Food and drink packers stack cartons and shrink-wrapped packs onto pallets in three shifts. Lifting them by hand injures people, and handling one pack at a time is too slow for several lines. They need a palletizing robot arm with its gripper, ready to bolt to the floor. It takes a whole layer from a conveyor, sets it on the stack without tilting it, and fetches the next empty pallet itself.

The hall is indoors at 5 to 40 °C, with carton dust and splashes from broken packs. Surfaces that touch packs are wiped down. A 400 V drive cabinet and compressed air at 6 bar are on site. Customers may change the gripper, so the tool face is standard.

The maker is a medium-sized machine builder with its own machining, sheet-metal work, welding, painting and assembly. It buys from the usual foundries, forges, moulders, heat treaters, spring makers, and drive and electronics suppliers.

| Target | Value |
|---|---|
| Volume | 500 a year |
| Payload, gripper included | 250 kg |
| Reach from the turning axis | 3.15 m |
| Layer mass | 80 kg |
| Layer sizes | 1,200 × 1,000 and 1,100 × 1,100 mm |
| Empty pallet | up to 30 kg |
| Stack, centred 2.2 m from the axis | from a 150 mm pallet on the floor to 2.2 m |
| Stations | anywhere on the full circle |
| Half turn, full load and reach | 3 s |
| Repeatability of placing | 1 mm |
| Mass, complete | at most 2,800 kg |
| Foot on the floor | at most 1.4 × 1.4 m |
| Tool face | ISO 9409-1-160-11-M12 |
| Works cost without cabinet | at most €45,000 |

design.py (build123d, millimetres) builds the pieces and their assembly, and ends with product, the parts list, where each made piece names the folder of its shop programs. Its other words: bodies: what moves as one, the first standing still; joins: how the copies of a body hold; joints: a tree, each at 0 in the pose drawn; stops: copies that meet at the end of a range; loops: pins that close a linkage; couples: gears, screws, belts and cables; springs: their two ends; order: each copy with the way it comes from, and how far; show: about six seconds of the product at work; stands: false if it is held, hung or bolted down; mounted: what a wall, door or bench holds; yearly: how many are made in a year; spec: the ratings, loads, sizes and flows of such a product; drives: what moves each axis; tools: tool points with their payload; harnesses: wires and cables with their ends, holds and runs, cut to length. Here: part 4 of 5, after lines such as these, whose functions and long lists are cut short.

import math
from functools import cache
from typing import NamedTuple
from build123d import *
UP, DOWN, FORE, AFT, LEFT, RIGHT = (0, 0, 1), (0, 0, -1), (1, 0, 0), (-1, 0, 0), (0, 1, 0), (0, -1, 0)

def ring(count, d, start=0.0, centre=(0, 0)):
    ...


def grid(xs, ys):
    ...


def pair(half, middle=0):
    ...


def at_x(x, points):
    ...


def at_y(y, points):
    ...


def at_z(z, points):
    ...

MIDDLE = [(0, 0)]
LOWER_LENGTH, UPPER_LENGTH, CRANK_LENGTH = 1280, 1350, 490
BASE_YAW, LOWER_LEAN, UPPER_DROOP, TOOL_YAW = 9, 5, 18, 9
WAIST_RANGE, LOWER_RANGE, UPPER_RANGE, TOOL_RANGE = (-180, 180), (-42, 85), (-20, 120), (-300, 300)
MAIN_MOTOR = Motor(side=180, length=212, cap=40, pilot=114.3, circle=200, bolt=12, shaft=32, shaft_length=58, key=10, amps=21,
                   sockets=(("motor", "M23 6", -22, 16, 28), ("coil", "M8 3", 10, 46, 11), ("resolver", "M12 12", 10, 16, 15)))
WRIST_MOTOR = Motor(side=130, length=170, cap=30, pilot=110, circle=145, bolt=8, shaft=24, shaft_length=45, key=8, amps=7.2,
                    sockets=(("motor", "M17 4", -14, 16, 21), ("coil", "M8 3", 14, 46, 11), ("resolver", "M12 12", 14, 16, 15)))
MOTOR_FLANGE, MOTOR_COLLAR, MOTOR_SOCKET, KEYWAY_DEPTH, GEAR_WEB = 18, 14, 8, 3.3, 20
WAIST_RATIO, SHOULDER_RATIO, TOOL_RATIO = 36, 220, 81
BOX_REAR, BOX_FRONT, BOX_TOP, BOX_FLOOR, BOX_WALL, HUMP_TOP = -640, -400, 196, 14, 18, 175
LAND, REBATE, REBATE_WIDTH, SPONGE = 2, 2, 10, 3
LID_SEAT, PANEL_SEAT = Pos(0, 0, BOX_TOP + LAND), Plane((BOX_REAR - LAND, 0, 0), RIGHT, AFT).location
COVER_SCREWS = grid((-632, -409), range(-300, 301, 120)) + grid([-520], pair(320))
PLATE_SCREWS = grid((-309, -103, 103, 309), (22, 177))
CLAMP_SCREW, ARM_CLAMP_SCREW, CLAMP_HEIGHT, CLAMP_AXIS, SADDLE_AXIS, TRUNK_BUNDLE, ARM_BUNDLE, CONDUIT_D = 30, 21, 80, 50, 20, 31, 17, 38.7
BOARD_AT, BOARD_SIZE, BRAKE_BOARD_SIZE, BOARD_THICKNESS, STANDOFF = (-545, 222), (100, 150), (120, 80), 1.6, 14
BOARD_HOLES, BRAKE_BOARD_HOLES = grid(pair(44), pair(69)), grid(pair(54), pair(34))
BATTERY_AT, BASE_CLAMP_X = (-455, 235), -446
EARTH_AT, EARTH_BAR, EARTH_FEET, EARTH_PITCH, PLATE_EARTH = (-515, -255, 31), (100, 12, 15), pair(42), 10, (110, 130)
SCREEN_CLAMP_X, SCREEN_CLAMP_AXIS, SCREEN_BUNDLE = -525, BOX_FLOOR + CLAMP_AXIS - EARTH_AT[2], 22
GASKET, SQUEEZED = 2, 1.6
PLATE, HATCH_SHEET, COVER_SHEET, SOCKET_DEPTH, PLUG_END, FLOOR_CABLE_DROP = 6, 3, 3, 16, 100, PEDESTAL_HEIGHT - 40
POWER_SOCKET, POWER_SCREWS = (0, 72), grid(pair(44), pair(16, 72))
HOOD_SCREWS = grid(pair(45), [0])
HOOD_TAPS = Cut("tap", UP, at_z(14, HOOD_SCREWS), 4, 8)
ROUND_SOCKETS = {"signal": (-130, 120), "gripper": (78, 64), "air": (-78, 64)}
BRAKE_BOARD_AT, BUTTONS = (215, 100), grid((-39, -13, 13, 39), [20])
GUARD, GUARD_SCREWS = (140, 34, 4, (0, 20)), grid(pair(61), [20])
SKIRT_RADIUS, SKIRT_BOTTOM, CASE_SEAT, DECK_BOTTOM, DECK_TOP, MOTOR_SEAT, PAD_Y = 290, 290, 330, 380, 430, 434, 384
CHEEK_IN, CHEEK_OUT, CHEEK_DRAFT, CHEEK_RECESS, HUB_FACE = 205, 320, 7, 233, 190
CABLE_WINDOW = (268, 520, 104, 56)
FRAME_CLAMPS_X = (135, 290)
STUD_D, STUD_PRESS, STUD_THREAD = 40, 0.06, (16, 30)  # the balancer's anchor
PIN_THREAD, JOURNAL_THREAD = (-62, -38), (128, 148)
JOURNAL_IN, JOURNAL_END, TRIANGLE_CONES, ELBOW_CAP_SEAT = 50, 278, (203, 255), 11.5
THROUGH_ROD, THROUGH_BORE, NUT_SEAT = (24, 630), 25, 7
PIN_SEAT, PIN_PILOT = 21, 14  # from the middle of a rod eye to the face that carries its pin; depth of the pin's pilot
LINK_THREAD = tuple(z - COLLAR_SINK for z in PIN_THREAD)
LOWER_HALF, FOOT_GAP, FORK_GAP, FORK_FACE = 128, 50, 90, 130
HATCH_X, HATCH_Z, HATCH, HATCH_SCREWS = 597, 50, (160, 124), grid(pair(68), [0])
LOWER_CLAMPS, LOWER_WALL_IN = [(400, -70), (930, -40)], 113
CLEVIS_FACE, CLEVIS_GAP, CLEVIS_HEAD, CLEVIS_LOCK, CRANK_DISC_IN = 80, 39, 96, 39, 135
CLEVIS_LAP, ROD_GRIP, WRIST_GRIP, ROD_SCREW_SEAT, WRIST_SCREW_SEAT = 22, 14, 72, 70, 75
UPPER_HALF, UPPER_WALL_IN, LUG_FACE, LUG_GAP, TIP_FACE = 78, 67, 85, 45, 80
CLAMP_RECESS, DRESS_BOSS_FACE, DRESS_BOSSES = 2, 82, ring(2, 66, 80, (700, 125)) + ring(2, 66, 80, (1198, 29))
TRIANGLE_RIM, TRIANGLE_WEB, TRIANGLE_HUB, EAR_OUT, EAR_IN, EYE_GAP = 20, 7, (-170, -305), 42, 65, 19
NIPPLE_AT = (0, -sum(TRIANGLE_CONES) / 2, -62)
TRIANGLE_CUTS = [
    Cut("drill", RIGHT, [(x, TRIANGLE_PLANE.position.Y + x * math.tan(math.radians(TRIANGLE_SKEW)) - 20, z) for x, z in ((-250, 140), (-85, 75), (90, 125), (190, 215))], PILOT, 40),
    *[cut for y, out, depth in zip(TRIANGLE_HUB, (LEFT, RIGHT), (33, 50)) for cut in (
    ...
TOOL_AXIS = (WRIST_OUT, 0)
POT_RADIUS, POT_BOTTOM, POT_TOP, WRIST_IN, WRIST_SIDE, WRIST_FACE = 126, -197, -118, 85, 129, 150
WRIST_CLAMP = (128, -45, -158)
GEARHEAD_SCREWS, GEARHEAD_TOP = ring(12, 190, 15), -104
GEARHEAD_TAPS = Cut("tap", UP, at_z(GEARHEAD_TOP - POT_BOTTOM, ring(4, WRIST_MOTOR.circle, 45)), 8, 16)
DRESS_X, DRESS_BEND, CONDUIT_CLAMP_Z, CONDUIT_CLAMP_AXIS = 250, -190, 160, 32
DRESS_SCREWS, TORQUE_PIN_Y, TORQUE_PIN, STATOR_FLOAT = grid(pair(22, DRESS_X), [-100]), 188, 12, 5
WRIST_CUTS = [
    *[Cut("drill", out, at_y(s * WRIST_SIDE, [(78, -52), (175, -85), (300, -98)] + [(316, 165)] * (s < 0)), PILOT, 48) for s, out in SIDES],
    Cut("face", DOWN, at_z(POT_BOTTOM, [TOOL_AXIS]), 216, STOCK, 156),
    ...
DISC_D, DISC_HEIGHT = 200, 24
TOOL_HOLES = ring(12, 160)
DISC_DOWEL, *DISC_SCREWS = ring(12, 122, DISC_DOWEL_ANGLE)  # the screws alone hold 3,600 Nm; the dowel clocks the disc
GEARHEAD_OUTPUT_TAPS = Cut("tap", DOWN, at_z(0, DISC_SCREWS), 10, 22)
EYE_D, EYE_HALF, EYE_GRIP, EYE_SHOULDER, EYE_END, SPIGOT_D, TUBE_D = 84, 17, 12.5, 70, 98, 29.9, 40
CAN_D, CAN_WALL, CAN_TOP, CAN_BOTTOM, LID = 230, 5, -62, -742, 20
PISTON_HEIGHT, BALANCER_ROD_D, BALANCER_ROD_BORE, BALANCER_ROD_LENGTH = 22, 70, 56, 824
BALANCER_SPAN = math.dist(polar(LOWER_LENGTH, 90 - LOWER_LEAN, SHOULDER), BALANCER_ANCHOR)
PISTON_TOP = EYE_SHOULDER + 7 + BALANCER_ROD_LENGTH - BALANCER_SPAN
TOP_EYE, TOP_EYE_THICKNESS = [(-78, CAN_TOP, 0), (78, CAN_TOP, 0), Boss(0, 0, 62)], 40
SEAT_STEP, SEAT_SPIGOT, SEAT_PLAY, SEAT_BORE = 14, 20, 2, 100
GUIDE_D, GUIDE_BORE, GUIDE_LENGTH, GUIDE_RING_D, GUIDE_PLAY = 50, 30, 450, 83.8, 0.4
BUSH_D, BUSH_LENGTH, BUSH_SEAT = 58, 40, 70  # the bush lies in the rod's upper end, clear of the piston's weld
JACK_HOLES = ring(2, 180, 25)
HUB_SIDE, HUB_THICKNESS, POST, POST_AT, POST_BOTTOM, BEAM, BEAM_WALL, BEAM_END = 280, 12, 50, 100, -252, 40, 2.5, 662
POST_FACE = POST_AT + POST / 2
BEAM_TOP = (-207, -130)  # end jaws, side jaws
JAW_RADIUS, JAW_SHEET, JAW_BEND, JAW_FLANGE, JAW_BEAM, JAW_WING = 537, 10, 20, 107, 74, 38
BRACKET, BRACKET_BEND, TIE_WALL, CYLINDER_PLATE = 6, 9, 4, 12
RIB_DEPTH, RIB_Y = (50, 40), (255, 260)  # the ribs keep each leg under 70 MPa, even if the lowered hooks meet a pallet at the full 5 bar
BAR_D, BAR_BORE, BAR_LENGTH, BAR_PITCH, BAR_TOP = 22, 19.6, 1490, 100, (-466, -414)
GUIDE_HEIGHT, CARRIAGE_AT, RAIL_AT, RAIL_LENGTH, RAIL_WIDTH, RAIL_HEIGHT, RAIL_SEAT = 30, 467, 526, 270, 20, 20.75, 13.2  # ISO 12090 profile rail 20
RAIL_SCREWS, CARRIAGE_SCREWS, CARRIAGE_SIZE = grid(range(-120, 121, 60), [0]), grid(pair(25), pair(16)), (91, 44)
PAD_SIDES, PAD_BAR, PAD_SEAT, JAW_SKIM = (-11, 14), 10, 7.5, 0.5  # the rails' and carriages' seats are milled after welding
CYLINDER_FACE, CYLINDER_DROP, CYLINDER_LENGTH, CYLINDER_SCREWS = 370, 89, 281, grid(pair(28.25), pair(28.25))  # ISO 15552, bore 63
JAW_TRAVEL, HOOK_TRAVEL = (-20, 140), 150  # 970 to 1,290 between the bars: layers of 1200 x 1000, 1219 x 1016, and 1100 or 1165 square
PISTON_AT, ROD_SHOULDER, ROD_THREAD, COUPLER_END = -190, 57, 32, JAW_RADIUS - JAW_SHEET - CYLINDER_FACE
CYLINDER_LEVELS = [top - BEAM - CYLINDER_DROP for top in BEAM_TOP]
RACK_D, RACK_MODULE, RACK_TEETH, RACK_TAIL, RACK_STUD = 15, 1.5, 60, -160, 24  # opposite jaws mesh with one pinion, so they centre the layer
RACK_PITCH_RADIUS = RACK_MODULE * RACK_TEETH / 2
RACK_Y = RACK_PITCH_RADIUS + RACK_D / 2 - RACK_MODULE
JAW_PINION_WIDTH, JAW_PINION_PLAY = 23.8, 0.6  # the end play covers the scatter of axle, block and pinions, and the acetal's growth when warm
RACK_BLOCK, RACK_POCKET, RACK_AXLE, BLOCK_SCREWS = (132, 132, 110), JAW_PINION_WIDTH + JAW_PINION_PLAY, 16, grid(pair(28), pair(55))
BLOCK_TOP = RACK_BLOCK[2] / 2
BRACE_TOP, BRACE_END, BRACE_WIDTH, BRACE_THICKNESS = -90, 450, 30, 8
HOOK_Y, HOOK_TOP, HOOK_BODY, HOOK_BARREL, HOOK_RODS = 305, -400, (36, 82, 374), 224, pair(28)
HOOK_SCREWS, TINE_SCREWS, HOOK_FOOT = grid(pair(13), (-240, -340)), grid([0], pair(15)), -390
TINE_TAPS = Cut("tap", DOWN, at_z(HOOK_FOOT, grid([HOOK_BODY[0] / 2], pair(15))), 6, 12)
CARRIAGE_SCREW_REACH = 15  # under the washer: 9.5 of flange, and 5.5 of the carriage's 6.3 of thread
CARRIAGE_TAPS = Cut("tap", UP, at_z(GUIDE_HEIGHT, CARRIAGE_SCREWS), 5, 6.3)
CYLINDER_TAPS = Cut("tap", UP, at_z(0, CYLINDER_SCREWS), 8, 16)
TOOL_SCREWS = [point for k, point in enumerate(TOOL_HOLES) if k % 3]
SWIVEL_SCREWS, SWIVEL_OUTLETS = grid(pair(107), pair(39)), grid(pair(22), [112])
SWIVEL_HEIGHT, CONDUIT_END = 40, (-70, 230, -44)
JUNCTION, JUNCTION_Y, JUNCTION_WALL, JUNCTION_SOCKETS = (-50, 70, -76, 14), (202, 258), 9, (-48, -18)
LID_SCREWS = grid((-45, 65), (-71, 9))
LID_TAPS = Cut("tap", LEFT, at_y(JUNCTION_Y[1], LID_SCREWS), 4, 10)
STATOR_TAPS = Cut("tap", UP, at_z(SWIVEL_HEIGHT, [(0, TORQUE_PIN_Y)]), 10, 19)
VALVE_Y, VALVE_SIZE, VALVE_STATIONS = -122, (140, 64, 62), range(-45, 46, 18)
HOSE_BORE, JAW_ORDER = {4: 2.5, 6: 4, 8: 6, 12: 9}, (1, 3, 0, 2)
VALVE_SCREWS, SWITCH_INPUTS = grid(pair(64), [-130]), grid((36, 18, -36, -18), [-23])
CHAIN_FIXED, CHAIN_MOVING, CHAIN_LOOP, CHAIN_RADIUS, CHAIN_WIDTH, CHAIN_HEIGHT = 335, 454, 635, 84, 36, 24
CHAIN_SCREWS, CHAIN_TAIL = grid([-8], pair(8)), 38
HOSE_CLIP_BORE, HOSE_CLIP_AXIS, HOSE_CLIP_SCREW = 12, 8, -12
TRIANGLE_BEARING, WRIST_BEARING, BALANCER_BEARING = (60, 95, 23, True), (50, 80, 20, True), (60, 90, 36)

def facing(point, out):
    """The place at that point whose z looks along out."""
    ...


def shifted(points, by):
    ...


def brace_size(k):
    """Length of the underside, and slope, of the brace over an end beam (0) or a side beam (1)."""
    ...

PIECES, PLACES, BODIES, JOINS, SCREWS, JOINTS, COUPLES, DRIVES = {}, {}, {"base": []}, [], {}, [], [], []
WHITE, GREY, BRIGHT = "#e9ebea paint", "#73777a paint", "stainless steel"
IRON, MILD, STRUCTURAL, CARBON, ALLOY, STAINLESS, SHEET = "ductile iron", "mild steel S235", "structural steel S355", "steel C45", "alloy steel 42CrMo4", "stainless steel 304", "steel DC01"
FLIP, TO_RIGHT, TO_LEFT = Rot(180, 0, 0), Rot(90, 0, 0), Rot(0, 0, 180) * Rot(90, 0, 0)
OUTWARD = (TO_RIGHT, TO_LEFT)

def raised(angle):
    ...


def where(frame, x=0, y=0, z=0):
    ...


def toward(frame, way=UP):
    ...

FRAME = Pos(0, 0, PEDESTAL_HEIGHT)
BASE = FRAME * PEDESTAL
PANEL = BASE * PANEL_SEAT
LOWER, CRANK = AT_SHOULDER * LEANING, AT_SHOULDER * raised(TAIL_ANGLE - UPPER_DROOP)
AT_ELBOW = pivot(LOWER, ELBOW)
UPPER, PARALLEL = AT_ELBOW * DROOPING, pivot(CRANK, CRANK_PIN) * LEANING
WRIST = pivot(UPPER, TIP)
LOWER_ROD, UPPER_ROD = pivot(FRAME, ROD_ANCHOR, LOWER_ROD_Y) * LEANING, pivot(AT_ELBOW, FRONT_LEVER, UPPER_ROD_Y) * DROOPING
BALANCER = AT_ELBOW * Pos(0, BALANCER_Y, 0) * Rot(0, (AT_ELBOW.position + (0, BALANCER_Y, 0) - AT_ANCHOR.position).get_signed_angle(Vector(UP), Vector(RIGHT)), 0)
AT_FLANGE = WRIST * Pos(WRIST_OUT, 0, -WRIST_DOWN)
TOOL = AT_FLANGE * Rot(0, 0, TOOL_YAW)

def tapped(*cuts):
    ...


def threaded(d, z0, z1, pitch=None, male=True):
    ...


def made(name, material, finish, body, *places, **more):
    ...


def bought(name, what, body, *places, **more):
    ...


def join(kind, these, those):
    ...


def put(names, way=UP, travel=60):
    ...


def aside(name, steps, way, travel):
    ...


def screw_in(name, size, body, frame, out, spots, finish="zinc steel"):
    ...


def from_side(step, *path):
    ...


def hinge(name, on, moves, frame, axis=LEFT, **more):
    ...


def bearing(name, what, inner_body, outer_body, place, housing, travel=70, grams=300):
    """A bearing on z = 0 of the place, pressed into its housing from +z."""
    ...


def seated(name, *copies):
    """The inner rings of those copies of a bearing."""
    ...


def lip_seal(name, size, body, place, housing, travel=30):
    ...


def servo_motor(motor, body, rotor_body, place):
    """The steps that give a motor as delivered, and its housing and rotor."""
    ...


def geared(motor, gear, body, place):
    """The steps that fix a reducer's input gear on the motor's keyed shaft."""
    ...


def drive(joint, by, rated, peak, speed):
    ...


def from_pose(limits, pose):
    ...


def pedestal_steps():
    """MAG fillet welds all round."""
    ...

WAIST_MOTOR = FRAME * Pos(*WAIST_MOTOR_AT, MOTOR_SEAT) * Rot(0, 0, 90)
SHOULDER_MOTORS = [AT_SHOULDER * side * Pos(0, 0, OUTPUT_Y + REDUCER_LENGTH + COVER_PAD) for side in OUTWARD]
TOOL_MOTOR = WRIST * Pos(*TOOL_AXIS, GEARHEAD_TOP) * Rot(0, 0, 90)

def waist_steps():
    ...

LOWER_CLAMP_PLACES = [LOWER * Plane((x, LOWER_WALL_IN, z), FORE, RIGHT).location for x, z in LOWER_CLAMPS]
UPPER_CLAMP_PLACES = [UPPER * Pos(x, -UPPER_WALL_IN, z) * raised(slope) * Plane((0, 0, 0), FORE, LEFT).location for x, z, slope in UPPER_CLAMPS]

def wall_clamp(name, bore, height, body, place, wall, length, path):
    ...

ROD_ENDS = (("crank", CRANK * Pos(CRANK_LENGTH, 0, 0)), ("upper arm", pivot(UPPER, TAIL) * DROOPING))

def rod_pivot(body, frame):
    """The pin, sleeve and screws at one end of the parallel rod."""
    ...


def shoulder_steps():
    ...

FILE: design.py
def elbow_steps():
    arm = made("Upper arm", IRON, WHITE, "upper arm", UPPER)
    bench = [{"put": arm}]
    paths = [[(0, 25, 0), (165, 0, -17), (0, -160, 0)], [(0, 25, 0), (82, 0, -18), (0, 0, -140)]]
    for place, path in zip(UPPER_CLAMP_PLACES, paths):
        bench += wall_clamp("Upper arm clamp", ARM_BUNDLE, UPPER_WALL_IN, "upper arm", place, UPPER_HALF - CLAMP_RECESS - UPPER_WALL_IN, 25, [toward(UPPER, move) for move in path])
    steps = []
    for k, side in enumerate(OUTWARD, 1):
        elbow, tip = AT_ELBOW * side, WRIST * side
        bench += [bearing("Elbow bearing", "tapered roller bearing 32013 65x100x23, with a sealing disc on its inner side", "lower arm", "upper arm", elbow * Pos(0, 0, 52), arm, grams=630),
                  lip_seal("Elbow seal", "80x100x10", "upper arm", elbow * Pos(0, 0, 75), arm),
                  bearing("Wrist bearing", "tapered roller bearing 32010 50x80x20, with a sealing disc on its inner side", "wrist", "upper arm", tip * Pos(0, 0, WRIST_GRIP - WRIST_BEARING[2]), arm, grams=380),
                  lip_seal("Wrist seal", "60x80x8", "upper arm", tip * Pos(0, 0, WRIST_GRIP), arm)]
        journal = made("Elbow journal", ALLOY, "blackened steel", "lower arm", elbow, threads=threaded(80, *JOURNAL_THREAD, 2))
        nut = bought("Journal nut", "slotted nut M80x2 with locking insert", "lower arm", elbow * Pos(0, 0, FORK_FACE), material="steel", finish=WHITE, threads=threaded(80, 0, 15, 2, False))
        steps += [put(join("press", journal, ["Lower arm-1", *seated("Elbow bearing", k)]), toward(elbow), 100), put(nut, toward(elbow), 160)]
        if k == 1:
            bench.append(put(made("Wrist spacer", CARBON, "blackened steel", "wrist", tip * Pos(0, 0, WRIST_BEARING[2] - WRIST_GRIP)), LEFT, 150))
            steps.append(put(made("Elbow spacer", CARBON, "blackened steel", "lower arm", elbow * Pos(0, 0, -JOURNAL_IN)), LEFT, 200))
    hinge("elbow", "lower arm", "upper arm", AT_ELBOW)
    hinge("parallel rod", "crank", "parallel rod", PARALLEL)
    return [*aside("upper arm with bearings", bench, UP, 200), *steps, *rod_pivot(*ROD_ENDS[1])]


WRIST_CLAMP_PLACE = WRIST * Plane(WRIST_CLAMP, RIGHT, AFT).location
CONDUIT_CLAMP_PLACE = WRIST * Plane((DRESS_X, WRIST_SIDE + BRACKET, CONDUIT_CLAMP_Z), FORE, LEFT).location


def wrist_steps():
    reducer = f"cycloidal reducer gearhead 1000 Nm, ratio {TOOL_RATIO}, with main bearings, seals and motor flange"
    housing = made("Wrist housing", "aluminium A356", WHITE, "wrist", WRIST, threads=tapped(*WRIST_CUTS))
    seat = WRIST * Pos(*TOOL_AXIS, POT_BOTTOM)
    case = bought("Wrist reducer case", reducer, "wrist", seat, material="steel", finish=WHITE, grams=9500, threads=tapped(GEARHEAD_TAPS))
    output = bought("Wrist reducer output", reducer, "gripper", TOOL * Pos(0, 0, DISC_HEIGHT), material="steel", grams=5500, threads=tapped(GEARHEAD_OUTPUT_TAPS))
    gear = bought("Wrist input gear", reducer, "tool rotor", TOOL_MOTOR, material="steel", grams=800)
    motor, by = servo_motor(WRIST_MOTOR, "wrist", "tool rotor", TOOL_MOTOR)
    bench = [{"put": housing}, put(case + output, DOWN, 110), screw_in("Wrist reducer screw", (8, 35), "wrist", seat, DOWN, at_z(-18, GEARHEAD_SCREWS)),
             put(join("press", bought("Disc dowel", "ISO2338 12x24", "gripper", TOOL * Pos(*DISC_DOWEL, DISC_HEIGHT / 2)), output), DOWN),
             put(made("Turning disc", CARBON, "blackened steel", "gripper", TOOL), DOWN), screw_in("Disc screw", (10, 30), "gripper", TOOL, DOWN, at_z(11, DISC_SCREWS)),
             *aside("wrist motor", motor + geared(WRIST_MOTOR, gear, "tool rotor", TOOL_MOTOR), UP, 160), screw_in("Wrist motor screw", (8, 30), "wrist", TOOL_MOTOR, UP, at_z(MOTOR_FLANGE, ring(4, WRIST_MOTOR.circle, 45))),
             put(bought("Wrist clamp", f"two-part cable clamp block, bore {ARM_BUNDLE}", "wrist", WRIST_CLAMP_PLACE, material="PA6", finish="#c9ccd0 plastic"), AFT, 20),
             screw_in("Wrist clamp screw", (6, 50), "wrist", WRIST_CLAMP_PLACE, UP, at_z(2 * SADDLE_AXIS, grid([0], pair(ARM_CLAMP_SCREW))))]
    hinge("wrist", "upper arm", "wrist", WRIST)
    hinge("tool", "wrist", "gripper", TOOL, UP, range=from_pose(TOOL_RANGE, TOOL_YAW))
    hinge("tool rotor", "wrist", "tool rotor", TOOL_MOTOR, UP)
    COUPLES.append({"follows": "tool rotor", "drive": "tool", "ratio": TOOL_RATIO, "between": gear + output, "unit": True})
    drive("tool", by, 750, 2000, 240)
    right, left = WRIST * TO_RIGHT, WRIST * TO_LEFT
    return [*aside("wrist unit", bench, FORE, 150), put(made("Wrist pin", ALLOY, WHITE, "wrist", left), LEFT, 260),
            put(made("Wrist sleeve", ALLOY, WHITE, "wrist", right), RIGHT, 100),
            screw_in("Wrist pin screw", (16, 200), "wrist", left, UP, at_z(WRIST_SCREW_SEAT, MIDDLE)),
            screw_in("Wrist lock screw", (6, 25), "wrist", right, UP, [(CLEVIS_LOCK, 0, WRIST_FACE + 12)], WHITE)]


def eye_bearing(eye, body, pin_body, place):
    return bearing("Eye bearing", "sealed spherical roller bearing BS2-2206-2RS 30x62x25", pin_body, body, place * Pos(0, 0, -EYE_GRIP), eye, grams=340)


def pin_spacer(body, place):
    return put(made("Pin spacer", CARBON, "blackened steel", body, place * Pos(0, 0, -PIN_SEAT)), toward(place, DOWN), 30)


def pinned(name, body, place):
    return put(made(name, ALLOY, WHITE, body, place, threads=threaded(20, *(LINK_THREAD if name == "Link pin" else PIN_THREAD))), toward(place), 120)


def levelling_rod(name, body, frame, length, ends, path):
    """A tube with an eye MAG-welded into each end; ends gives the pin and the body at each. It goes into the fork a little askew, and is then swung onto the collar."""
    places = [frame * TO_RIGHT, frame * Pos(length, 0, 0) * TO_RIGHT * Rot(0, 0, 180)]
    pipe = made(name, STRUCTURAL, WHITE, body, frame * facing((EYE_SHOULDER, 0, 0), FORE))
    eyes = [join("weld", made("Rod eye", "cast steel", WHITE, body, place), pipe) for place in places]
    bench = [{"put": pipe}, *[put(eye, toward(place, AFT)) for eye, place in zip(eyes, places)]]
    for eye, place, (_, pin_body) in zip(eyes, places, ends):
        bench.append(eye_bearing(eye, body, pin_body, place))
    fork = [pin_body for _, pin_body in ends].index("triangle")
    bench.append(pin_spacer(ends[fork][1], places[fork]))
    swing = {"at": where(places[fork], -20, 0, -PIN_SEAT), "axis": toward(places[fork], RIGHT), "angle": 0.4}
    hinge(body, ends[0][1], body, frame)
    return [put(made("Pin collar", ALLOY, "blackened steel", ends[1 - fork][1], places[1 - fork]), RIGHT, 30),
            {"group": body, "steps": bench}, {"put": ["@" + body], "turn": swing, "path": path},
            *[pinned(*end, place) for place, end in zip(places, ends)]]


SPRING_SEATS = (("Inner spring", SEAT_STEP), ("Outer spring", 0))

def balancer_steps():
    """The eye is screwed on through the open rod, the bush is pressed in, and the greased springs are threaded on before the piston is welded. A press holds them while the can
    is TIG-welded shut, so the balancer is changed as a whole. To fit it or take it off, two M12 x 50 take the place of the blanking screws
    and jack the piston down until the eyes are free of load."""
    def at(z):
        return BALANCER * Pos(0, 0, z)

    rod_end = PISTON_TOP - BALANCER_ROD_LENGTH
    eye_place = at(-BALANCER_SPAN) * TO_LEFT * Rot(0, 0, 90)
    lid = made("Balancer lid", STRUCTURAL, WHITE, "balancer can", at(CAN_TOP) * FLIP)
    top_eye = made("Balancer eye", STRUCTURAL, WHITE, "balancer can", BALANCER * TO_LEFT * Pos(0, 0, -TOP_EYE_THICKNESS / 2))
    guide = made("Guide tube", STRUCTURAL, "steel", "balancer can", at(CAN_TOP - 4 - GUIDE_LENGTH))
    bush = made("Guide bush", "phosphor bronze", "bronze", "balancer rod", at(PISTON_TOP - BUSH_SEAT))
    can = made("Balancer can", STRUCTURAL, WHITE, "balancer can", at(CAN_BOTTOM + LID / 2))
    end = made("Balancer end", STRUCTURAL, WHITE, "balancer can", at(CAN_BOTTOM))
    rod = made("Piston rod", STRUCTURAL, "#dfe2e2 paint", "balancer rod", at(rod_end))
    piston = made("Piston", STRUCTURAL, "steel", "balancer rod", at(PISTON_TOP) * FLIP)
    plug = made("Rod plug", STRUCTURAL, "steel", "balancer rod", at(rod_end - 7))
    eye = made("Rod eye", "cast steel", WHITE, "balancer rod", eye_place)
    join("weld", top_eye + guide + can, lid)
    join("weld", end, can)
    join("weld", piston + plug, rod)
    up, down = toward(BALANCER), toward(BALANCER, DOWN)
    spigot_end = at(EYE_END - BALANCER_SPAN)
    rod_bench = [{"put": rod}, put(plug, down), put(eye, down),
                 put(bought("Swivel bearing", "thrust ball bearing 51206 30x52x16", "balancer rod", at(rod_end + 5), material="steel", grams=140), up, 840),  # the eye can turn on it
                 put(bought("Swivel washer", "shaft end washer 17x48x6", "balancer rod", spigot_end, material="steel"), up, 820),
                 screw_in("Swivel screw", (16, 25), "balancer rod", spigot_end, UP, at_z(6, MIDDLE)) | {"travel": 840},
                 put(join("press", bush, rod), up, BUSH_SEAT + 10),
                 *aside("end with guide ring", [{"put": end}, put(join("snap", made("Guide ring", "acetal (POM)", "black plastic", "balancer can", at(CAN_BOTTOM)), end), down)], up, 680),
                 *[put(made(name, "spring steel", "blackened steel", "balancer can", at(CAN_BOTTOM + LID + step)), up, 680) for name, step in SPRING_SEATS],
                 put(piston, up)]
    bench = [{"put": lid}, put(guide, down), put(top_eye, up), put(can, down, 700),
             *aside("rod with springs", rod_bench, down, 680), eye_bearing(eye, "balancer rod", "frame", eye_place),
             bearing("Balancer bearing", "sealed spherical plain bearing GE60 60x90x44, PTFE-lined, maintenance-free", "lower arm", "balancer can", BALANCER * TO_LEFT * Pos(0, 0, -BALANCER_BEARING[2] / 2), top_eye, grams=1000)]
    hinge("balancer swing", "lower arm", "balancer can", BALANCER)
    JOINTS.append({"name": "balancer stroke", "type": "slide", "on": "balancer can", "moves": "balancer rod", "at": where(at(CAN_BOTTOM)), "axis": down})
    return [put(made("Eye spacer", CARBON, WHITE, "lower arm", AT_ELBOW * TO_LEFT * Pos(0, 0, 180)), LEFT, 110),
            put(join("press", made("Anchor stud", ALLOY, "blackened steel", "frame", eye_place, threads=threaded(30, *STUD_THREAD, 1.5)), ["Frame-1"]), LEFT),
            *aside("balancer", bench, LEFT, 120),
            put(bought("Anchor washer", "support washer 30x42x5", "frame", eye_place * Pos(0, 0, EYE_GRIP), material="steel"), LEFT),
            put(bought("Anchor nut", "slotted nut M30x1.5 with locking insert", "frame", eye_place * Pos(0, 0, EYE_GRIP + 5), material="steel", finish=WHITE, threads=threaded(30, 0, 10, 1.5, False)), LEFT),
            screw_in("Blanking screw", (12, 16), "balancer can", at(CAN_TOP) * FLIP, DOWN, at_z(0, JACK_HOLES), WHITE)]


def linkage_steps():
    triangle = made("Triangle", IRON, WHITE, "triangle", AT_ELBOW, threads=tapped(*TRIANGLE_CUTS))
    axis, rollers = AT_ELBOW * TO_RIGHT, "tapered roller bearing 32012 60x95x23"
    steps = aside("triangle with bearings", [
        {"put": triangle},
        bearing("Triangle bearing", rollers, "lower arm", "triangle", axis * Pos(0, 0, TRIANGLE_CONES[0]) * FLIP, triangle, grams=590),
        lip_seal("Triangle seal", "72x95x10", "triangle", axis * Pos(0, 0, 180) * FLIP, triangle),
        put(made("Triangle spacer", CARBON, "blackened steel", "lower arm", axis * Pos(0, 0, TRIANGLE_CONES[0])), RIGHT, 110),
        bearing("Triangle bearing", rollers, "lower arm", "triangle", axis * Pos(0, 0, TRIANGLE_CONES[1]), triangle, grams=590),
        lip_seal("Triangle seal", "72x95x10", "triangle", axis * Pos(0, 0, JOURNAL_END), triangle),
        put(bought("Grease nipple", "grease nipple DIN 71412 A M6", "triangle", AT_ELBOW * facing(NIPPLE_AT, DOWN), material="steel", finish="zinc steel", threads=threaded(6, 0, -5.5)), DOWN)], RIGHT, 130)
    (d, length), black = THROUGH_ROD, {"material": "steel", "finish": "blackened steel"}
    steps += [*balancer_steps(),
              put(bought("Through rod", f"stud bolt DIN 976 M{d}x{length}, grade 10.9", "lower arm", axis, threads=threaded(d, *pair(length / 2)), **black), RIGHT, length)]
    for side in OUTWARD:
        end = AT_ELBOW * side * Pos(0, 0, JOURNAL_END)
        washer = made("Thrust washer", ALLOY, "blackened steel", "lower arm", end)
        cap = made("Elbow cap", "aluminium 6061-T6", WHITE, "lower arm", end * Pos(0, 0, ELBOW_CAP_SEAT))
        nut = bought("Through rod nut", f"all-metal self-locking hexagon nut ISO 7042 M{d}, class 10", "lower arm", end * Pos(0, 0, NUT_SEAT), threads=threaded(d, 0, d, male=False), **black)
        steps += [put(washer, toward(end)), put(nut, toward(end)), put(join("press", cap, washer), toward(end))]
    join("press", seated("Triangle bearing", 1, 2), ["Elbow journal-1"])
    join("press", seated("Balancer bearing", 1), ["Elbow journal-2"])
    hinge("triangle", "lower arm", "triangle", AT_ELBOW * Pos(0, sum(TRIANGLE_HUB) / 2, 0))
    return [*steps,
            *levelling_rod("Lower tube", "lower rod", LOWER_ROD, LOWER_LENGTH, [("Link pin", "frame"), ("Fork pin", "triangle")], [[-150, 0, 0]]),
            *levelling_rod("Upper tube", "upper rod", UPPER_ROD, UPPER_LENGTH, [("Front pin", "triangle"), ("Link pin", "wrist")], [[40, 0, -150]])]


BASE_CLAMP_PLACE = BASE * Pos(BASE_CLAMP_X, 0, BOX_FLOOR)
TUNNEL_SEAL_PLACE = BASE * Plane((BOX_FRONT - 14, 0, BOX_FLOOR), LEFT, FORE).location
SCREEN_CLAMP_PLACE = BASE * Pos(SCREEN_CLAMP_X, 0, EARTH_AT[2])
FRAME_CLAMP_PLACES = [FRAME * Pos(x, 0, DECK_TOP) for x in FRAME_CLAMPS_X]


def floor_clamp(name, bore, body, place, way):
    clamp = bought(name, f"two-part cable clamp block, bore {bore}, {CLAMP_AXIS} high", body, place, material="PA6", finish="black plastic")
    return [put(clamp, way, 60), screw_in("Floor clamp screw", (6, 90), body, place, UP, at_z(CLAMP_HEIGHT, grid([0], pair(CLAMP_SCREW))))]


def mounted_board(name, floor, holes, parts=()):
    """A board on four standoffs; parts are the pieces soldered to its underside."""
    posts = bought("Standoff", "hexagon standoff M4x14 male-female", "base", *[floor * Pos(*point) for point in holes], material="brass",
                   threads=threaded(4, 0, -6) + threaded(4, STANDOFF, STANDOFF - 9, male=False))
    board = made(name, "FR4", "green plastic", "base", floor * Pos(0, 0, STANDOFF))
    fitted = aside(name.lower(), [{"put": board}, put(join("solder", parts, board), toward(floor, DOWN))], toward(floor), 40) if parts else [put(board, toward(floor), 200)]
    return [put(posts, toward(floor)), *fitted, screw_in("Board screw", (4, 8), "base", floor, UP, at_z(STANDOFF + BOARD_THICKNESS, holes))]


def earth_screw(size, seat, name):
    washer = bought("Contact washer", "serrated contact washer M6", "base", seat, material="steel", finish="zinc steel")
    return [put(washer, toward(seat)), screw_in(name, size, "base", seat, UP, at_z(1, MIDDLE))]


def connector_box_steps():
    outside, rear, front = PANEL * Pos(0, 0, PLATE), toward(PANEL), toward(PANEL, DOWN)
    socket = {name: outside * Pos(*point) for name, point in ROUND_SOCKETS.items()}
    panel_thread, keys = threaded(20, 0, -SOCKET_DEPTH, 1.5), outside * Pos(*BRAKE_BOARD_AT)
    buttons = bought("Brake button", "sealed push button 24 V 2 A for boards", "base", *[PANEL * Pos(*point, -STANDOFF) for point in shifted(BUTTONS, BRAKE_BOARD_AT)], material="PA6", finish="black plastic", grams=4)
    panel = [{"put": made("Connector plate", MILD, "#3a3d40 paint", "base", PANEL)},
             put(bought("Power socket", "heavy-duty bulkhead socket 12 poles 690 V 40 A and leading earth contact", "base", outside * Pos(*POWER_SOCKET), material="aluminium", finish=GREY, grams=220, threads=tapped(HOOD_TAPS)), rear),
             screw_in("Socket screw", (4, 10), "base", outside, UP, at_z(4, POWER_SCREWS)),
             put(bought("Signal socket", "M23 panel socket 12 poles", "base", socket["signal"], socket["gripper"], material="brass", finish="nickel", grams=70, threads=panel_thread + threaded(23, 6, 24, 1)), rear),
             put(bought("Air inlet", "bulkhead air fitting M20x1.5", "base", socket["air"], material="brass", finish="nickel", threads=panel_thread), rear),
             put(bought("Socket nut", "panel nut M20x1.5", "base", *[place * Pos(0, 0, -PLATE - 4) for place in socket.values()], material="brass", threads=threaded(20, 0, 4, 1.5, False)), front),
             *mounted_board("Brake board", PANEL * Pos(*BRAKE_BOARD_AT) * Rot(0, 180, 0), BRAKE_BOARD_HOLES, buttons),
             put(made("Button membrane", "rubber NBR", "black rubber", "base", keys * Pos(0, 0, (SQUEEZED - GASKET) / 2)), rear),
             put(made("Button guard", MILD, "#3a3d40 paint", "base", keys * Pos(0, 0, SQUEEZED)), rear),
             screw_in("Guard screw", (4, 12), "base", keys, UP, at_z(SQUEEZED + PLATE, GUARD_SCREWS)),
             *earth_screw((6, 8), PANEL * facing((*PLATE_EARTH, -1), DOWN), "Bonding screw")]  # its washer stands on the lead's ring
    battery = BASE * Pos(*BATTERY_AT, BOX_FLOOR)
    return [*mounted_board("Measurement board", BASE * Pos(*BOARD_AT, BOX_FLOOR), BOARD_HOLES),
            put(bought("Backup battery", "lithium battery pack 7.2 V 17 Ah with protection", "base", battery, material="ABS", finish="blue plastic", grams=220), UP, 200),
            screw_in("Socket screw", (4, 10), "base", battery, UP, at_z(3, grid([0], pair(44)))),
            put(bought("Earth bar", "earth terminal bar, 6 ways to 10 mm2", "base", BASE * Pos(*EARTH_AT), material="brass"), UP, 200),
            *[step for x in EARTH_FEET for step in earth_screw((6, 25), BASE * Pos(*EARTH_AT) * Pos(x, 0, EARTH_BAR[2]), "Earth screw")],
            put(bought("Screen clamp", f"two-part EMC screen clamp, bore {SCREEN_BUNDLE}, with mesh liner", "base", SCREEN_CLAMP_PLACE, material="brass", finish="nickel"), UP, 200),
            *[step for y in pair(ARM_CLAMP_SCREW) for step in earth_screw((6, 25), SCREEN_CLAMP_PLACE * Pos(0, y, EARTH_BAR[2]), "Earth screw")],
            {"put": join("press", bought("Tunnel seal", "split cable seal of closed-cell EPDM foam, 148x130x24 before it is squeezed", "base", TUNNEL_SEAL_PLACE,
                                         material="foam", finish="black rubber"), ["Base-1"]),
             "path": [toward(BASE, (-60, 0, 0)), [0, 0, 250]]},
            *floor_clamp("Trunk clamp", TRUNK_BUNDLE, "base", BASE_CLAMP_PLACE, UP),
            *floor_clamp("Trunk clamp", TRUNK_BUNDLE, "frame", FRAME_CLAMP_PLACES[0], UP),
            *floor_clamp("Deck clamp", ARM_BUNDLE, "frame", FRAME_CLAMP_PLACES[1], UP),
            put(made("Plate gasket", "foam", "black rubber", "base", PANEL * Pos(0, 0, (REBATE - SPONGE) / 2)), rear, 90),
            *aside("connector panel", panel, rear, 120), screw_in("Plate screw", (6, 16), "base", outside, UP, at_z(0, PLATE_SCREWS)),
            put(bought("Power plug", "heavy-duty hood, screw locking, with insert 12 poles 690 V 40 A and leading earth contact", "base", outside * Pos(*POWER_SOCKET), material="aluminium", finish="#2b2d30 paint", grams=300), rear),
            screw_in("Socket screw", (4, 10), "base", outside * Pos(*POWER_SOCKET), UP, at_z(18, HOOD_SCREWS)),
            put(bought("Signal plug", "M23 cable plug 12 poles", "base", socket["signal"], socket["gripper"], material="brass", finish="nickel", grams=110, threads=threaded(23, 10, 24, 1, False)), rear)]


JAW_FRAMES = [TOOL * Rot(0, 0, 90 * k) for k in range(4)]
CYLINDER_PLACES = [frame * Plane((CYLINDER_FACE, 0, CYLINDER_LEVELS[k % 2]), RIGHT, FORE).location for k, frame in enumerate(JAW_FRAMES)]
HOSE_CLIP_PLACES = [frame * Pos(POST_AT + BEAM / 2, 0, BEAM_TOP[k % 2]) for k, frame in enumerate(JAW_FRAMES)]
VALVES = TOOL * Pos(0, VALVE_Y, -HUB_THICKNESS)
RACKS = TOOL * Pos(0, 0, sum(CYLINDER_LEVELS) / 2)
RACK_SET = f"rack set module {RACK_MODULE}: two round racks {RACK_D} with M10 ends, pinion of {RACK_TEETH} teeth with plain bush"
SWIVEL = "rotary feed-through with slip ring, bore 214, 1 air way, 4 ways 24 V 2 A, with junction box and conduit gland"
VALVE_TERMINAL = ("valve terminal 24 V with two pressure zones: 2 bistable valves at 5 bar, 4 behind a proportional regulator 0.5 to 5 bar with pressure sensor; "
                  "piloted check valves, 4 switch inputs, fieldbus")
STOPS = []


def air_slide(name, on, frame, way, travel, cylinder, piston, newtons):
    JOINTS.append({"name": name, "type": "slide", "on": on, "moves": name, "at": where(frame), "axis": toward(frame, way), "range": travel})
    STOPS.extend({"joint": name, "at": end, "between": piston + cylinder} for end in travel)
    DRIVES.append({"joint": name, "by": cylinder + piston, "rated": newtons, "peak": newtons, "speed": 200})


def gripper_frame_steps():
    """TIG welds."""
    hub = made("Hub plate", STAINLESS, BRIGHT, "gripper", TOOL * Pos(0, 0, -HUB_THICKNESS))
    posts = join("weld", made("Gripper post", STAINLESS, BRIGHT, "gripper", *[frame * Pos(POST_AT, POST_AT, POST_BOTTOM) for frame in JAW_FRAMES]), hub)
    steps = [{"put": hub}, put(posts, DOWN)]
    for k, frame in enumerate(JAW_FRAMES):
        top, out, own = BEAM_TOP[k % 2], toward(frame, FORE), [posts[k - 1], posts[k]]
        tie = made("Gripper tie", STAINLESS, BRIGHT, "gripper", frame * Plane((POST_AT, POST / 2 - POST_AT, top - BEAM / 2), FORE, LEFT).location)
        beams = made("Gripper beam", STAINLESS, BRIGHT, "gripper", *[frame * Plane((POST_FACE, y, top - BEAM / 2), DOWN, FORE).location for y in pair(POST_AT)])
        braces = made(("End brace", "Side brace")[k % 2], STAINLESS, BRIGHT, "gripper", *[frame * Pos(POST_FACE, y, BRACE_TOP) * raised(-brace_size(k % 2)[1]) for y in pair(POST_AT)])
        pads = made("Rail pad", STAINLESS, BRIGHT, "gripper", *[frame * Pos(RAIL_AT, y, top - BEAM) * FLIP for y in pair(POST_AT)])
        for post, beam, strut, pad in zip(own, beams, braces, pads):
            join("weld", [beam, strut], [post])
            join("weld", [strut, pad], [beam])
        steps += [put(join("weld", tie, own), out), put(beams, out), put(pads, DOWN), put(join("weld", made("Cylinder plate", STAINLESS, BRIGHT, "gripper", CYLINDER_PLACES[k] * Rot(0, 0, 180)), beams), DOWN)]
        if k % 2 == 0:
            steps.append(put(join("weld", made("Chain seat", STAINLESS, BRIGHT, "gripper", frame * Pos(CHAIN_FIXED, 0, top)), beams)))
        steps.append(put(braces, toward(frame, (0.6, 0, 0.8))))
    bridge = made("Rack bridge", STAINLESS, BRIGHT, "gripper", RACKS * Pos(0, 0, BLOCK_TOP))
    return [*steps, put(join("weld", bridge, ["Gripper tie-1", "Gripper tie-3"]), DOWN)]


def hook_steps(jaw, place):
    name = f"hook {len(PLACES.get('Hook cylinder', [])) + 1}"
    what = f"double-acting air cylinder ISO 6432 bore 25 stroke {HOOK_TRAVEL}, in a guide unit with two rods of 16 in plain bearings"
    cylinder = bought("Hook cylinder", what, jaw, place, material="aluminium", grams=1100)
    piston = bought("Hook piston", what, name, place, material="steel", grams=1200, threads=tapped(TINE_TAPS))
    tine = place * Pos(HOOK_BODY[0] / 2, 0, HOOK_FOOT - BRACKET)
    air_slide(name, jaw, tine, DOWN, (0, HOOK_TRAVEL), cylinder, piston, 185)  # lifting, at 5 bar; a pallet of 40 kg asks 100 N
    return [put(cylinder + piston, toward(place, FORE)), screw_in("Hook cylinder screw", (6, 45), jaw, place, FORE, at_x(HOOK_BODY[0], HOOK_SCREWS)),
            put(made("Pallet hook", STAINLESS, BRIGHT, name, tine), DOWN), screw_in("Gripper screw", (6, 16), name, tine, DOWN, at_z(0, TINE_SCREWS))]


def cylinder_steps(k):
    frame, jaw, place = JAW_FRAMES[k], f"jaw {k + 1}", CYLINDER_PLACES[k]
    out, thread = toward(frame, FORE), (16, ROD_SHOULDER, ROD_SHOULDER + ROD_THREAD, 1.5)
    what = f"air cylinder ISO 15552 bore 63 stroke {JAW_TRAVEL[1] - JAW_TRAVEL[0]}, cushioned, with position switch"
    cylinder = bought("Jaw cylinder", what, "gripper", place, material="aluminium", grams=1950, threads=tapped(CYLINDER_TAPS))
    piston = bought("Jaw piston", what, jaw, place, material="steel", finish="chrome", grams=830, threads=threaded(*thread))
    coupler = bought("Rod coupler", "self-aligning rod coupler M16x1.5", jaw, place, material="steel", finish="zinc steel", grams=550,
                     threads=threaded(*thread, False) + threaded(16, COUPLER_END, COUPLER_END + ROD_THREAD, 1.5))
    air_slide(jaw, "gripper", frame * Pos(CARRIAGE_AT, 0, BEAM_TOP[k % 2] - BEAM - PAD_SEAT), FORE, JAW_TRAVEL, cylinder, piston, 1400)
    return [{"put": cylinder + piston, "path": [toward(frame, (-20, 0, 0)), toward(frame, (0, 0, -200))]},
            screw_in("Cylinder screw", (8, 25), "gripper", place, UP, at_z(CYLINDER_PLATE, CYLINDER_SCREWS)), put(coupler, out),
            put(bought("Hose clip", f"P-clip, bore {HOSE_CLIP_BORE}", "gripper", HOSE_CLIP_PLACES[k], material="PA6", finish="black plastic"), out),
            screw_in("Socket screw", (4, 10), "gripper", HOSE_CLIP_PLACES[k], FORE, [(3, 0, HOSE_CLIP_SCREW)])]


def centring_steps():
    """The lower pinion ties the end jaws together, the upper one the side jaws."""
    bench, top, travel = [{"put": made("Rack block", "acetal (POM)", "white plastic", "gripper", RACKS)}], RACKS * Pos(0, 0, BLOCK_TOP), -math.radians(RACK_PITCH_RADIUS)
    for k, side in enumerate((FLIP, Pos())):
        name, place = f"jaw pinion {k + 1}", RACKS * side * Pos(0, 0, BLOCK_TOP - RACK_POCKET + JAW_PINION_PLAY / 2)
        pinion = bought("Jaw pinion", RACK_SET, name, place, material="steel", grams=780)
        near, far = [[f"Jaw rack-{JAW_ORDER.index(n) + 1}"] for n in (k, k + 2)]
        bench.append(put(pinion, toward(place)))
        hinge(name, "gripper", name, place, UP)
        COUPLES.append({"follows": name, "drive": f"jaw {k + 1}", "ratio": 1 / travel, "between": pinion + near, "unit": True})
        COUPLES.append({"follows": f"jaw {k + 3}", "drive": name, "ratio": travel, "between": far + pinion, "unit": True})
    axle = bought("Pinion axle", f"shoulder screw ISO 7379 {RACK_AXLE}x{RACK_BLOCK[2]} M12", "gripper", top * FLIP, material="steel", threads=threaded(12, 0, -18))
    return [*aside("rack block", bench, DOWN, 200),
            *[from_side(screw_in("Block screw", (6, 20), "gripper", top, UP, at_z(BRACKET, [(x, y) for x, y in BLOCK_SCREWS if s * x > 0])), (0, 0, 110), toward(TOOL, (900 * s, 0, 0))) for s in (-1, 1)],
            put(axle, DOWN, 140), put(bought("Axle nut", "ISO4032 M12", "gripper", top * Pos(0, 0, BRACKET)))]


def jaw_steps(k):
    frame, jaw, under = JAW_FRAMES[k], f"jaw {k + 1}", BEAM_TOP[k % 2] - BEAM - PAD_SEAT
    out, top, inner = toward(frame, FORE), under - GUIDE_HEIGHT, JAW_RADIUS - JAW_SHEET
    rack = frame * Plane((0, RACK_Y, CYLINDER_LEVELS[k % 2]), RIGHT, FORE).location
    steps = [put(bought("Jaw rack", RACK_SET, jaw, rack, material="steel", grams=920, threads=threaded(10, inner, inner + RACK_STUD)), out, 560)]
    for y in pair(POST_AT):
        rail = frame * Pos(RAIL_AT, y, under) * FLIP
        steps += [put(bought("Guide rail", f"linear profile rail 20 x {RAIL_LENGTH}", "gripper", rail, material="steel", grams=650), DOWN),
                  screw_in("Rail screw", (5, 20), "gripper", rail, UP, at_z(RAIL_SEAT, RAIL_SCREWS)),
                  put(bought("Carriage", "linear ball carriage 20, slim and long, pitching moment 470 Nm", jaw, frame * Pos(CARRIAGE_AT, y, under) * FLIP,
                             material="steel", grams=450, threads=tapped(CARRIAGE_TAPS)), out, RAIL_LENGTH)]
    portal = made(("End jaw", "Side jaw")[k % 2], STAINLESS, BRIGHT, jaw, frame * Plane((JAW_RADIUS, 0, top + JAW_SKIM - JAW_SHEET - JAW_BEND), RIGHT, AFT).location)
    rows = [frame * facing((JAW_RADIUS - JAW_SHEET - BAR_D / 2, -BAR_LENGTH / 2, BAR_TOP[k % 2] - BAR_PITCH * row), LEFT) for row in range(4)]
    bars = made("Jaw bar", STAINLESS, BRIGHT, jaw, *rows)
    bench = [{"put": portal}, put(join("weld", bars, portal), toward(frame, AFT))]
    legs = [frame * Plane((JAW_RADIUS, y + BRACKET / 2, top - JAW_SHEET - JAW_BEND), DOWN, RIGHT).location for y in pair(RIB_Y[k % 2])]
    bench.append(put(join("weld", made(("End jaw rib", "Jaw rib")[k % 2], STAINLESS, BRIGHT, jaw, *legs), portal), out))
    for end in (Pos(), Pos(0, 0, BAR_LENGTH) * FLIP):
        plugs = bought("Bar plug", f"ribbed end plug for tube {BAR_D}x{(BAR_D - BAR_BORE) / 2:.1f}", jaw, *[row * end for row in rows], material="HDPE", finish="black plastic")
        JOINS.extend([cap, bar, "press"] for cap, bar in zip(plugs, bars))
        bench.append(put(plugs, toward(rows[0] * end, DOWN), 15))
    if k % 2 == 0:
        for y in pair(HOOK_Y):
            bench += hook_steps(jaw, frame * Pos(JAW_RADIUS, y, HOOK_TOP))
    seats = [frame * facing((CARRIAGE_AT + x, side + y, top + JAW_SKIM - JAW_SHEET), DOWN) for side in pair(POST_AT) for x, y in CARRIAGE_SCREWS]
    steps += [*aside(jaw, bench, out, 200),
              put(bought("Carriage screw", "socket cap screw M5x16 with captive washer, ISO 10644, grade 10.9", jaw, *seats, material="steel", finish="zinc steel",
                         threads=threaded(5, 0, -CARRIAGE_SCREW_REACH)), DOWN, 18),
              put(bought("Piston nut", "self-locking hexagon nut M16x1.5", jaw, CYLINDER_PLACES[k] * Pos(0, 0, COUPLER_END + JAW_SHEET),
                         material="steel", finish="zinc steel", threads=threaded(16, 0, 18, 1.5, False)), out, 25),
              put(bought("Rack nut", "ISO4032 M10", jaw, rack * Pos(0, 0, JAW_RADIUS)), out, 25)]
    if k % 2 == 0:
        chain, look = f"energy chain 18x28, radius {CHAIN_RADIUS}, with end brackets and two-way air distributor", {"material": "PA6", "finish": "black plastic"}
        steps += [put(bought("Chain end", chain, jaw, frame * Pos(CHAIN_MOVING, 0, top), grams=30, **look), UP, 120),
                  screw_in("Socket screw", (4, 10), jaw, frame, UP, at_z(top + 3, shifted(CHAIN_SCREWS, (CHAIN_MOVING, 0)))),
                  put(bought("Cable chain", chain, "gripper", frame, grams=220, **look), UP, 120),
                  screw_in("Socket screw", (4, 10), "gripper", frame, UP, at_z(BEAM_TOP[0] + BRACKET + 3, shifted(CHAIN_SCREWS, (CHAIN_FIXED, 0))))]
    return steps


def gripper_steps():
    bench = [*gripper_frame_steps(), *[step for k in JAW_ORDER for step in cylinder_steps(k)], *centring_steps(), *[step for k in JAW_ORDER for step in jaw_steps(k)],
             put(bought("Valve terminal", VALVE_TERMINAL, "gripper", VALVES, material="aluminium", finish="#4f7396 plastic", grams=1100), toward(TOOL, RIGHT), 80),
             screw_in("Valve screw", (6, 20), "gripper", TOOL, DOWN, at_z(-HUB_THICKNESS - 10, VALVE_SCREWS)),
             put(made("Centring ring", STAINLESS, BRIGHT, "gripper", TOOL)),
             put(join("press", bought("Tool dowel", "ISO2338 12x24", "gripper", TOOL * Pos(*TOOL_HOLES[0], -HUB_THICKNESS)), ["Hub plate-1"])),
             put(bought("Feed through rotor", SWIVEL, "gripper", TOOL, material="aluminium", grams=1300)
                 + bought("Feed through stator", SWIVEL, "wrist", AT_FLANGE, material="aluminium", finish="#222426 paint", grams=2200, threads=tapped(STATOR_TAPS, LID_TAPS))),
             screw_in("Feed through screw", (6, 40), "gripper", TOOL, UP, at_z(SWIVEL_HEIGHT - 10, SWIVEL_SCREWS))]
    bracket = made("Dress bracket", STAINLESS, BRIGHT, "wrist", WRIST * Plane((DRESS_X, WRIST_SIDE, DRESS_BEND), FORE, LEFT).location)
    clamp = wall_clamp("Conduit clamp", CONDUIT_D, CONDUIT_CLAMP_AXIS, "wrist", CONDUIT_CLAMP_PLACE, BRACKET, 20, [[0, 30, 0]])
    return [*aside("layer gripper", bench, DOWN, 80),
            *[from_side(screw_in("Tool screw", (12, 35), "gripper", frame, DOWN, at_z(-HUB_THICKNESS, [TOOL_SCREWS[0], TOOL_SCREWS[-1]])), (0, 0, -103), toward(frame, (900, 0, 0))) for frame in JAW_FRAMES],
            *aside("dress bracket", [{"put": bracket}, *clamp], LEFT, 150),
            screw_in("Dress bracket screw", (8, 20), "wrist", WRIST, LEFT, at_y(WRIST_SIDE + BRACKET, DRESS_SCREWS)),
            put(bought("Torque pin", f"shoulder screw ISO 7379 {TORQUE_PIN}x16 M10", "wrist", AT_FLANGE * Pos(*STATOR_TAPS.spots[0]), material="steel", threads=threaded(10, 0, -16)), UP, 30)]


def cover_steps():
    lid, hatch = BASE * LID_SEAT, LOWER * Pos(HATCH_X, 0, HATCH_Z)
    return [put(made("Cover gasket", "foam", "black rubber", "base", lid * Pos(0, 0, -(SPONGE + REBATE) / 2)), UP, 30), put(made("Box cover", SHEET, WHITE, "base", lid), UP, 30),
            screw_in("Cover screw", (6, 12), "base", lid, UP, at_z(COVER_SHEET, COVER_SCREWS), WHITE),
            put(made("Hatch", SHEET, WHITE, "lower arm", hatch), toward(hatch), 30), screw_in("Cover screw", (6, 12), "lower arm", hatch, UP, at_z(HATCH_SHEET, HATCH_SCREWS), WHITE),
            put(bought("Feed through lid", SWIVEL, "wrist", AT_FLANGE, material="aluminium", finish="#222426 paint", grams=90), LEFT),
            screw_in("Socket screw", (4, 10), "wrist", AT_FLANGE, LEFT, at_y(JUNCTION_Y[1] + 3, LID_SCREWS))]


ORDER = [*pedestal_steps(), *waist_steps(), *connector_box_steps(), *shoulder_steps(), *elbow_steps(), *wrist_steps(), *linkage_steps(), *gripper_steps(), *cover_steps()]


# Wiring. The cabinet, which is left out, holds the drives, the stop circuit and every supply.
#   400 V from four drives: power socket, then a screened cable to each motor (21 A for axes 1 to 3, with peaks of 55 A under a second; 7.2 A for the tool axis)
#   Protective earth: from the power socket's leading contact to a bar on bare iron in the base, and from there to each motor and to the connector plate
#   Screens: a motor cable's braid ends in its plug's shell, and in the screen clamp on bare iron behind the power socket. The base's bare land, the connector plate
#     and the sockets' metal shells carry it on to the floor cables' screens. A resolver cable's drain wire has the ninth pin of its plug, and reaches the base by the board's standoffs
#   24 V 4 A for the brakes: signal socket, brake board, then a pair to each motor's brake socket; the stop circuit cuts the drives and the release line
#   24 V 0.3 A for measuring: signal socket and measurement board, backed by the battery; a screened cable to each resolver and thermistor
#   24 V 1 A with fieldbus, and air at 5 bar: along the arm and through the rotary feed-through to the valves, cylinders and switches

AXES = ("waist", "shoulder", "crank", "tool")
MOTORS = dict(zip(AXES, (("Main motor housing-1", MAIN_MOTOR, WAIST_MOTOR), ("Main motor housing-3", MAIN_MOTOR, SHOULDER_MOTORS[1]),
                         ("Main motor housing-2", MAIN_MOTOR, SHOULDER_MOTORS[0]), ("Wrist motor housing-1", WRIST_MOTOR, TOOL_MOTOR))))
CORE_COLOURS = ("white", "brown", "green", "yellow", "grey", "pink", "blue", "red")
PHASES, EARTH_PIN = (("U", "black"), ("V", "brown"), ("W", "grey")), "13"

LINK_NETS, BRAKE_NETS, TOOL_NETS = ("+24V", "GND", "A", "B"), ("+24VB", "0VB", "RELEASE"), ("+24VT", "0VT", "BUSH", "BUSL")


def plug(on, by, frame, at, out, **more):
    return {"on": on, "by": by, "at": where(frame, *at), "out": toward(frame, out), **more}


def hold(frame, at, along=FORE, **more):
    return {"at": where(frame, *at), "along": toward(frame, Vector(along).normalized()), **more}


def led(frame, *points):
    return [where(frame, *point) for point in points]


def cable(kind, start, end, nets, amps, pins=(1, 1)):
    return {"kind": kind, "from": start, "to": end, "cores": [[net, str(pins[0] + k), str(pins[1] + k), CORE_COLOURS[k], amps] for k, net in enumerate(nets)]}


def hose(d, start, end):
    return {"kind": f"blue PU hose {d}x{HOSE_BORE[d]}", "d": d, "from": start, "to": end}


def motor_cores(k):
    """Net, pin in the power socket, colour and current of each phase for the motor of that axis."""
    return [(f"{net}{k}", str(3 * k - 2 + n), colour, MOTORS[AXES[k - 1]][1].amps) for n, (net, colour) in enumerate(PHASES)]


def resolver_nets(k):
    return f"EXC{k}", f"RET{k}", f"SIN{k}", "MID", f"COS{k}", "MID", f"PTC{k}", "GND"


def resolver_cable(k, axis):
    """Four twisted pairs; the screen's drain wire has a pin of its own, which joins it to the motor's housing at one end and to the board's screen plane at the other."""
    pairs = cable("8x0.14 screened robot cable", f"{axis} input", f"{axis} resolver", resolver_nets(k), 0.05)
    pairs["cores"].append(["SCREEN", "9", "9", "black", 0])
    return pairs


def behind_panel(on, by, name):
    return plug(on, by, PANEL, (*ROUND_SOCKETS[name], PLATE - SOCKET_DEPTH), DOWN)


def manipulator_harness():
    ends = {"power": plug("Power socket-1", "heavy-duty 13", PANEL, (*POWER_SOCKET, 0), DOWN, row=toward(PANEL, FORE), amps=40),
            "earth": plug("Earth bar-1", "ferrule", BASE * Pos(*EARTH_AT), (0, EARTH_BAR[1] / 2, 8), LEFT, row=toward(BASE, FORE), pitch=EARTH_PITCH),
            "plate": plug("Bonding screw-1", "ring M6", PANEL, (*PLATE_EARTH, 0), RIGHT, row=toward(PANEL, DOWN)),
            "jackets": hold(SCREEN_CLAMP_PLACE, (-15, 0, SCREEN_CLAMP_AXIS), by="strip"),
            "bus": behind_panel("Signal socket-2", "M23 12", "gripper"), "air": behind_panel("Air inlet-1", "fitting", "air"),
            **{name: plug("Feed through stator-1", by, AT_FLANGE, (JUNCTION[1] - JUNCTION_WALL, CONDUIT_END[1], z), AFT)
               for name, by, z in zip(("tool bus", "tool air"), ("M8 4", "fitting"), JUNCTION_SOCKETS)}}
    cables = [cable("4x0.25 screened robot cable", "bus", "tool bus", TOOL_NETS, 1), hose(8, "air", "tool air")]
    wires = [["PE", f"power.{EARTH_PIN}", "earth.2", "6 mm2 green-yellow flex"], ["PE", "plate.1", "earth.1", "4 mm2 green-yellow flex"]]
    for k, (axis, (housing, motor, place)) in enumerate(MOTORS.items(), 1):
        for name, by, x, back, _ in motor.sockets:
            ends[f"{axis} {name}"] = plug(housing, by, place, (x, -motor.side / 2 - MOTOR_SOCKET, motor.length - back), RIGHT)
        for name, board in (("input", "Measurement board-1"), ("brake", "Brake board-1")):
            ends[f"{axis} {name}"] = {"board": board, "ref": f"J{k + 1}", "keyed": "axis number on a marker sleeve"}
        area, cores = 1 if axis == "tool" else 4, [*motor_cores(k), (f"PE{k}", None, "green-yellow", 0)]
        wires += [[net, f"power.{pin}" if pin else f"earth.{k + 2}", f"jackets.{4 * k - 3 + n}", f"{area} mm2 {colour} PTFE flex 600 V", amps] for n, (net, pin, colour, amps) in enumerate(cores)]
        cables += [{"kind": f"4x{area} screened PTFE robot cable", "from": "jackets", "to": f"{axis} motor",
                    "cores": [[net, str(4 * k - 4 + n), str(n), colour, amps] for n, (net, _, colour, amps) in enumerate(cores, 1)]},
                   cable("2x0.5 robot cable", f"{axis} brake", f"{axis} coil", (f"BRAKE{k}", "0VB"), 0.8),
                   resolver_cable(k, axis)]
    holds = {"screens": hold(SCREEN_CLAMP_PLACE, (0, 0, SCREEN_CLAMP_AXIS), by="Screen clamp-1"),
             "base": hold(BASE_CLAMP_PLACE, (0, 0, CLAMP_AXIS), by="Trunk clamp-1"),
             "tunnel": hold(TUNNEL_SEAL_PLACE, (0, CLAMP_AXIS, 18), UP, by="Tunnel seal-1"),
             "frame": hold(FRAME_CLAMP_PLACES[0], (0, 0, CLAMP_AXIS), by="Trunk clamp-2"),
             "deck": hold(FRAME_CLAMP_PLACES[1], (0, 0, CLAMP_AXIS), by="Deck clamp-1"),
             **{f"lower {k}": hold(place, (0, 0, LOWER_WALL_IN), by=f"Lower arm clamp-{k}") for k, place in enumerate(LOWER_CLAMP_PLACES, 1)},
             **{f"upper {k}": hold(place, (0, 0, UPPER_WALL_IN), by=f"Upper arm clamp-{k}") for k, place in enumerate(UPPER_CLAMP_PLACES, 1)},
             "wrist": hold(WRIST_CLAMP_PLACE, (0, 0, SADDLE_AXIS), by="Wrist clamp-1"),
             "conduit": hold(CONDUIT_CLAMP_PLACE, (0, 0, CONDUIT_CLAMP_AXIS), by="Conduit clamp-1"),
             "gland": hold(AT_FLANGE * Pos(*CONDUIT_END), (14, 0, 0), by="Feed through stator-1"),
             "inputs": hold(BASE, (-520, 115, 95), RIGHT), "brakes": hold(BASE, (-530, -115, 95), LEFT),
             "waist fork": hold(FRAME, (135, 160, 620), (-1, 0.25, 0.2)),
             "shoulder fork": hold(FRAME, (290, 440, 530), (0.15, 1, 0.3)), "crank fork": hold(FRAME, (280, -440, 530), (0.05, -1, 0.3)),
             "tool fork": hold(WRIST, (425, -85, -105), (0.4, 0.55, 0.75))}
    runs = [["power", 44, "jackets"], ["jackets", 15, "screens", BASE_CLAMP_X - SCREEN_CLAMP_X, "base"],
            {"via": ["jackets", 280, *led(BASE, (-525, -70, 45)), "earth"], "cover": "ties"}, ["plate", 240, *led(BASE, (-590, -130, 55)), "earth"],
            ["bus", 155, "base"], ["air", 210, "base"],
            {"via": ["inputs", 160, "base"], "cover": "ties"}, {"via": ["brakes", 170, "base"], "cover": "ties"},
            *[[f"{axis} input", length, "inputs"] for axis, length in zip(AXES, (160, 145, 130, 115))],
            *[[f"{axis} brake", length, "brakes"] for axis, length in zip(AXES, (190, 165, 140, 120))],
            ["base", 50, "tunnel"],
            # The waist's turn is shared by 1,100 of loose cables, 164 degrees a metre: they lie in a bow under the neck, which winds up and unwinds
            {"via": ["tunnel", 1100, *led(BASE, (-290, 0, 48), (-170, 70, 32), (-40, 150, 32), (60, 95, 55), (35, 15, 130)), *led(FRAME, (0, 0, 230), (-5, 0, 350), (45, 0, 460)), "frame"], "cover": "sleeve"},
            {"via": ["frame", 355, *led(FRAME, (235, 45, 515), (235, 115, 580)), "waist fork"], "cover": "grey sleeve"},
            *[{"via": ["frame", 535, *led(FRAME, (235, s * 50, 488), (CABLE_WINDOW[0], s * 200, 512), (CABLE_WINDOW[0], s * CHEEK_OUT, CABLE_WINDOW[1])), f"{axis} fork"], "cover": "grey sleeve"}
              for axis, s in (("shoulder", 1), ("crank", -1))],
            *[[f"{axis} fork", length, f"{axis} {socket[0]}"] for axis, lengths in zip(AXES, ((100, 145, 130), (185, 185, 200), (180, 190, 205), (210, 195, 230)))
              for socket, length in zip(MAIN_MOTOR.sockets, lengths)],
            {"via": ["frame", 156, "deck", 855, *led(FRAME, (385, 0, 560), (310, 0, 720)), *led(LOWER, (40, 0, 10), (220, 0, -50)), "lower 1", 536, "lower 2",
                     905, *led(LOWER, (1110, 0, -10), (1280, 0, 55)), *led(UPPER, (20, 0, 120), (180, 0, 175)), "upper 1", 792, "upper 2",
                     695, *led(UPPER, (1215, 0, -30)), *led(WRIST, (-95, 20, -110), (0, 50, -165), (85, 30, -160)), "wrist"], "cover": "ties"},
            {"via": ["wrist", 455, *led(WRIST, (150, -135, -175), (260, -160, -188), (370, -135, -165)), "tool fork"], "cover": "ties"},
            ["tool fork", 505, *led(WRIST, (450, 50, 50), (375, 145, 145)), "conduit"],
            {"via": ["conduit", 774, *led(WRIST, (85, 185, 85), (0, 215, -110), (30, 230, -270)), "gland"], "cover": "conduit 29"},
            ["gland", 88, "tool bus"], ["gland", 123, "tool air"]]
    return {"name": "Manipulator", "after": "@dress bracket", "ends": ends, "holds": holds, "runs": runs, "cables": cables, "wires": wires}


def box_harnesses():
    battery = BASE * Pos(*BATTERY_AT, BOX_FLOOR)
    return [{"name": "Board supply", "after": "@connector panel",
             "ends": {"socket": behind_panel("Signal socket-1", "M23 12", "signal"), "link": {"board": "Measurement board-1", "ref": "J1"}, "release": {"board": "Brake board-1", "ref": "J1"}},
             "runs": [["socket", 245, *led(BASE, (-525, 175, 135), (-560, 245, 115)), "link"],
                      ["socket", 490, *led(BASE, (-525, 90, 140), (-515, -110, 140), (-530, -205, 75)), "release"]],
             "cables": [cable("4x0.25 screened cable", "socket", "link", LINK_NETS, 0.3), cable("3x0.75 cable", "socket", "release", BRAKE_NETS, 3, (5, 1))]},
            {"name": "Battery lead", "after": "Backup battery-1",
             "ends": {"battery": plug("Backup battery-1", "lead", battery, (-18, 28, 22), AFT, row=toward(battery, LEFT), pitch=2.5), "board": {"board": "Measurement board-1", "ref": "J6"}},
             "runs": [["battery", 95, *led(BASE, (-495, 268, 48), (-512, 276, 68)), "board"]],
             "wires": [["BAT", "battery.1", "board.1", "AWG24 red", 0.1], ["GND", "battery.2", "board.2", "AWG24 black", 0.1]]}]
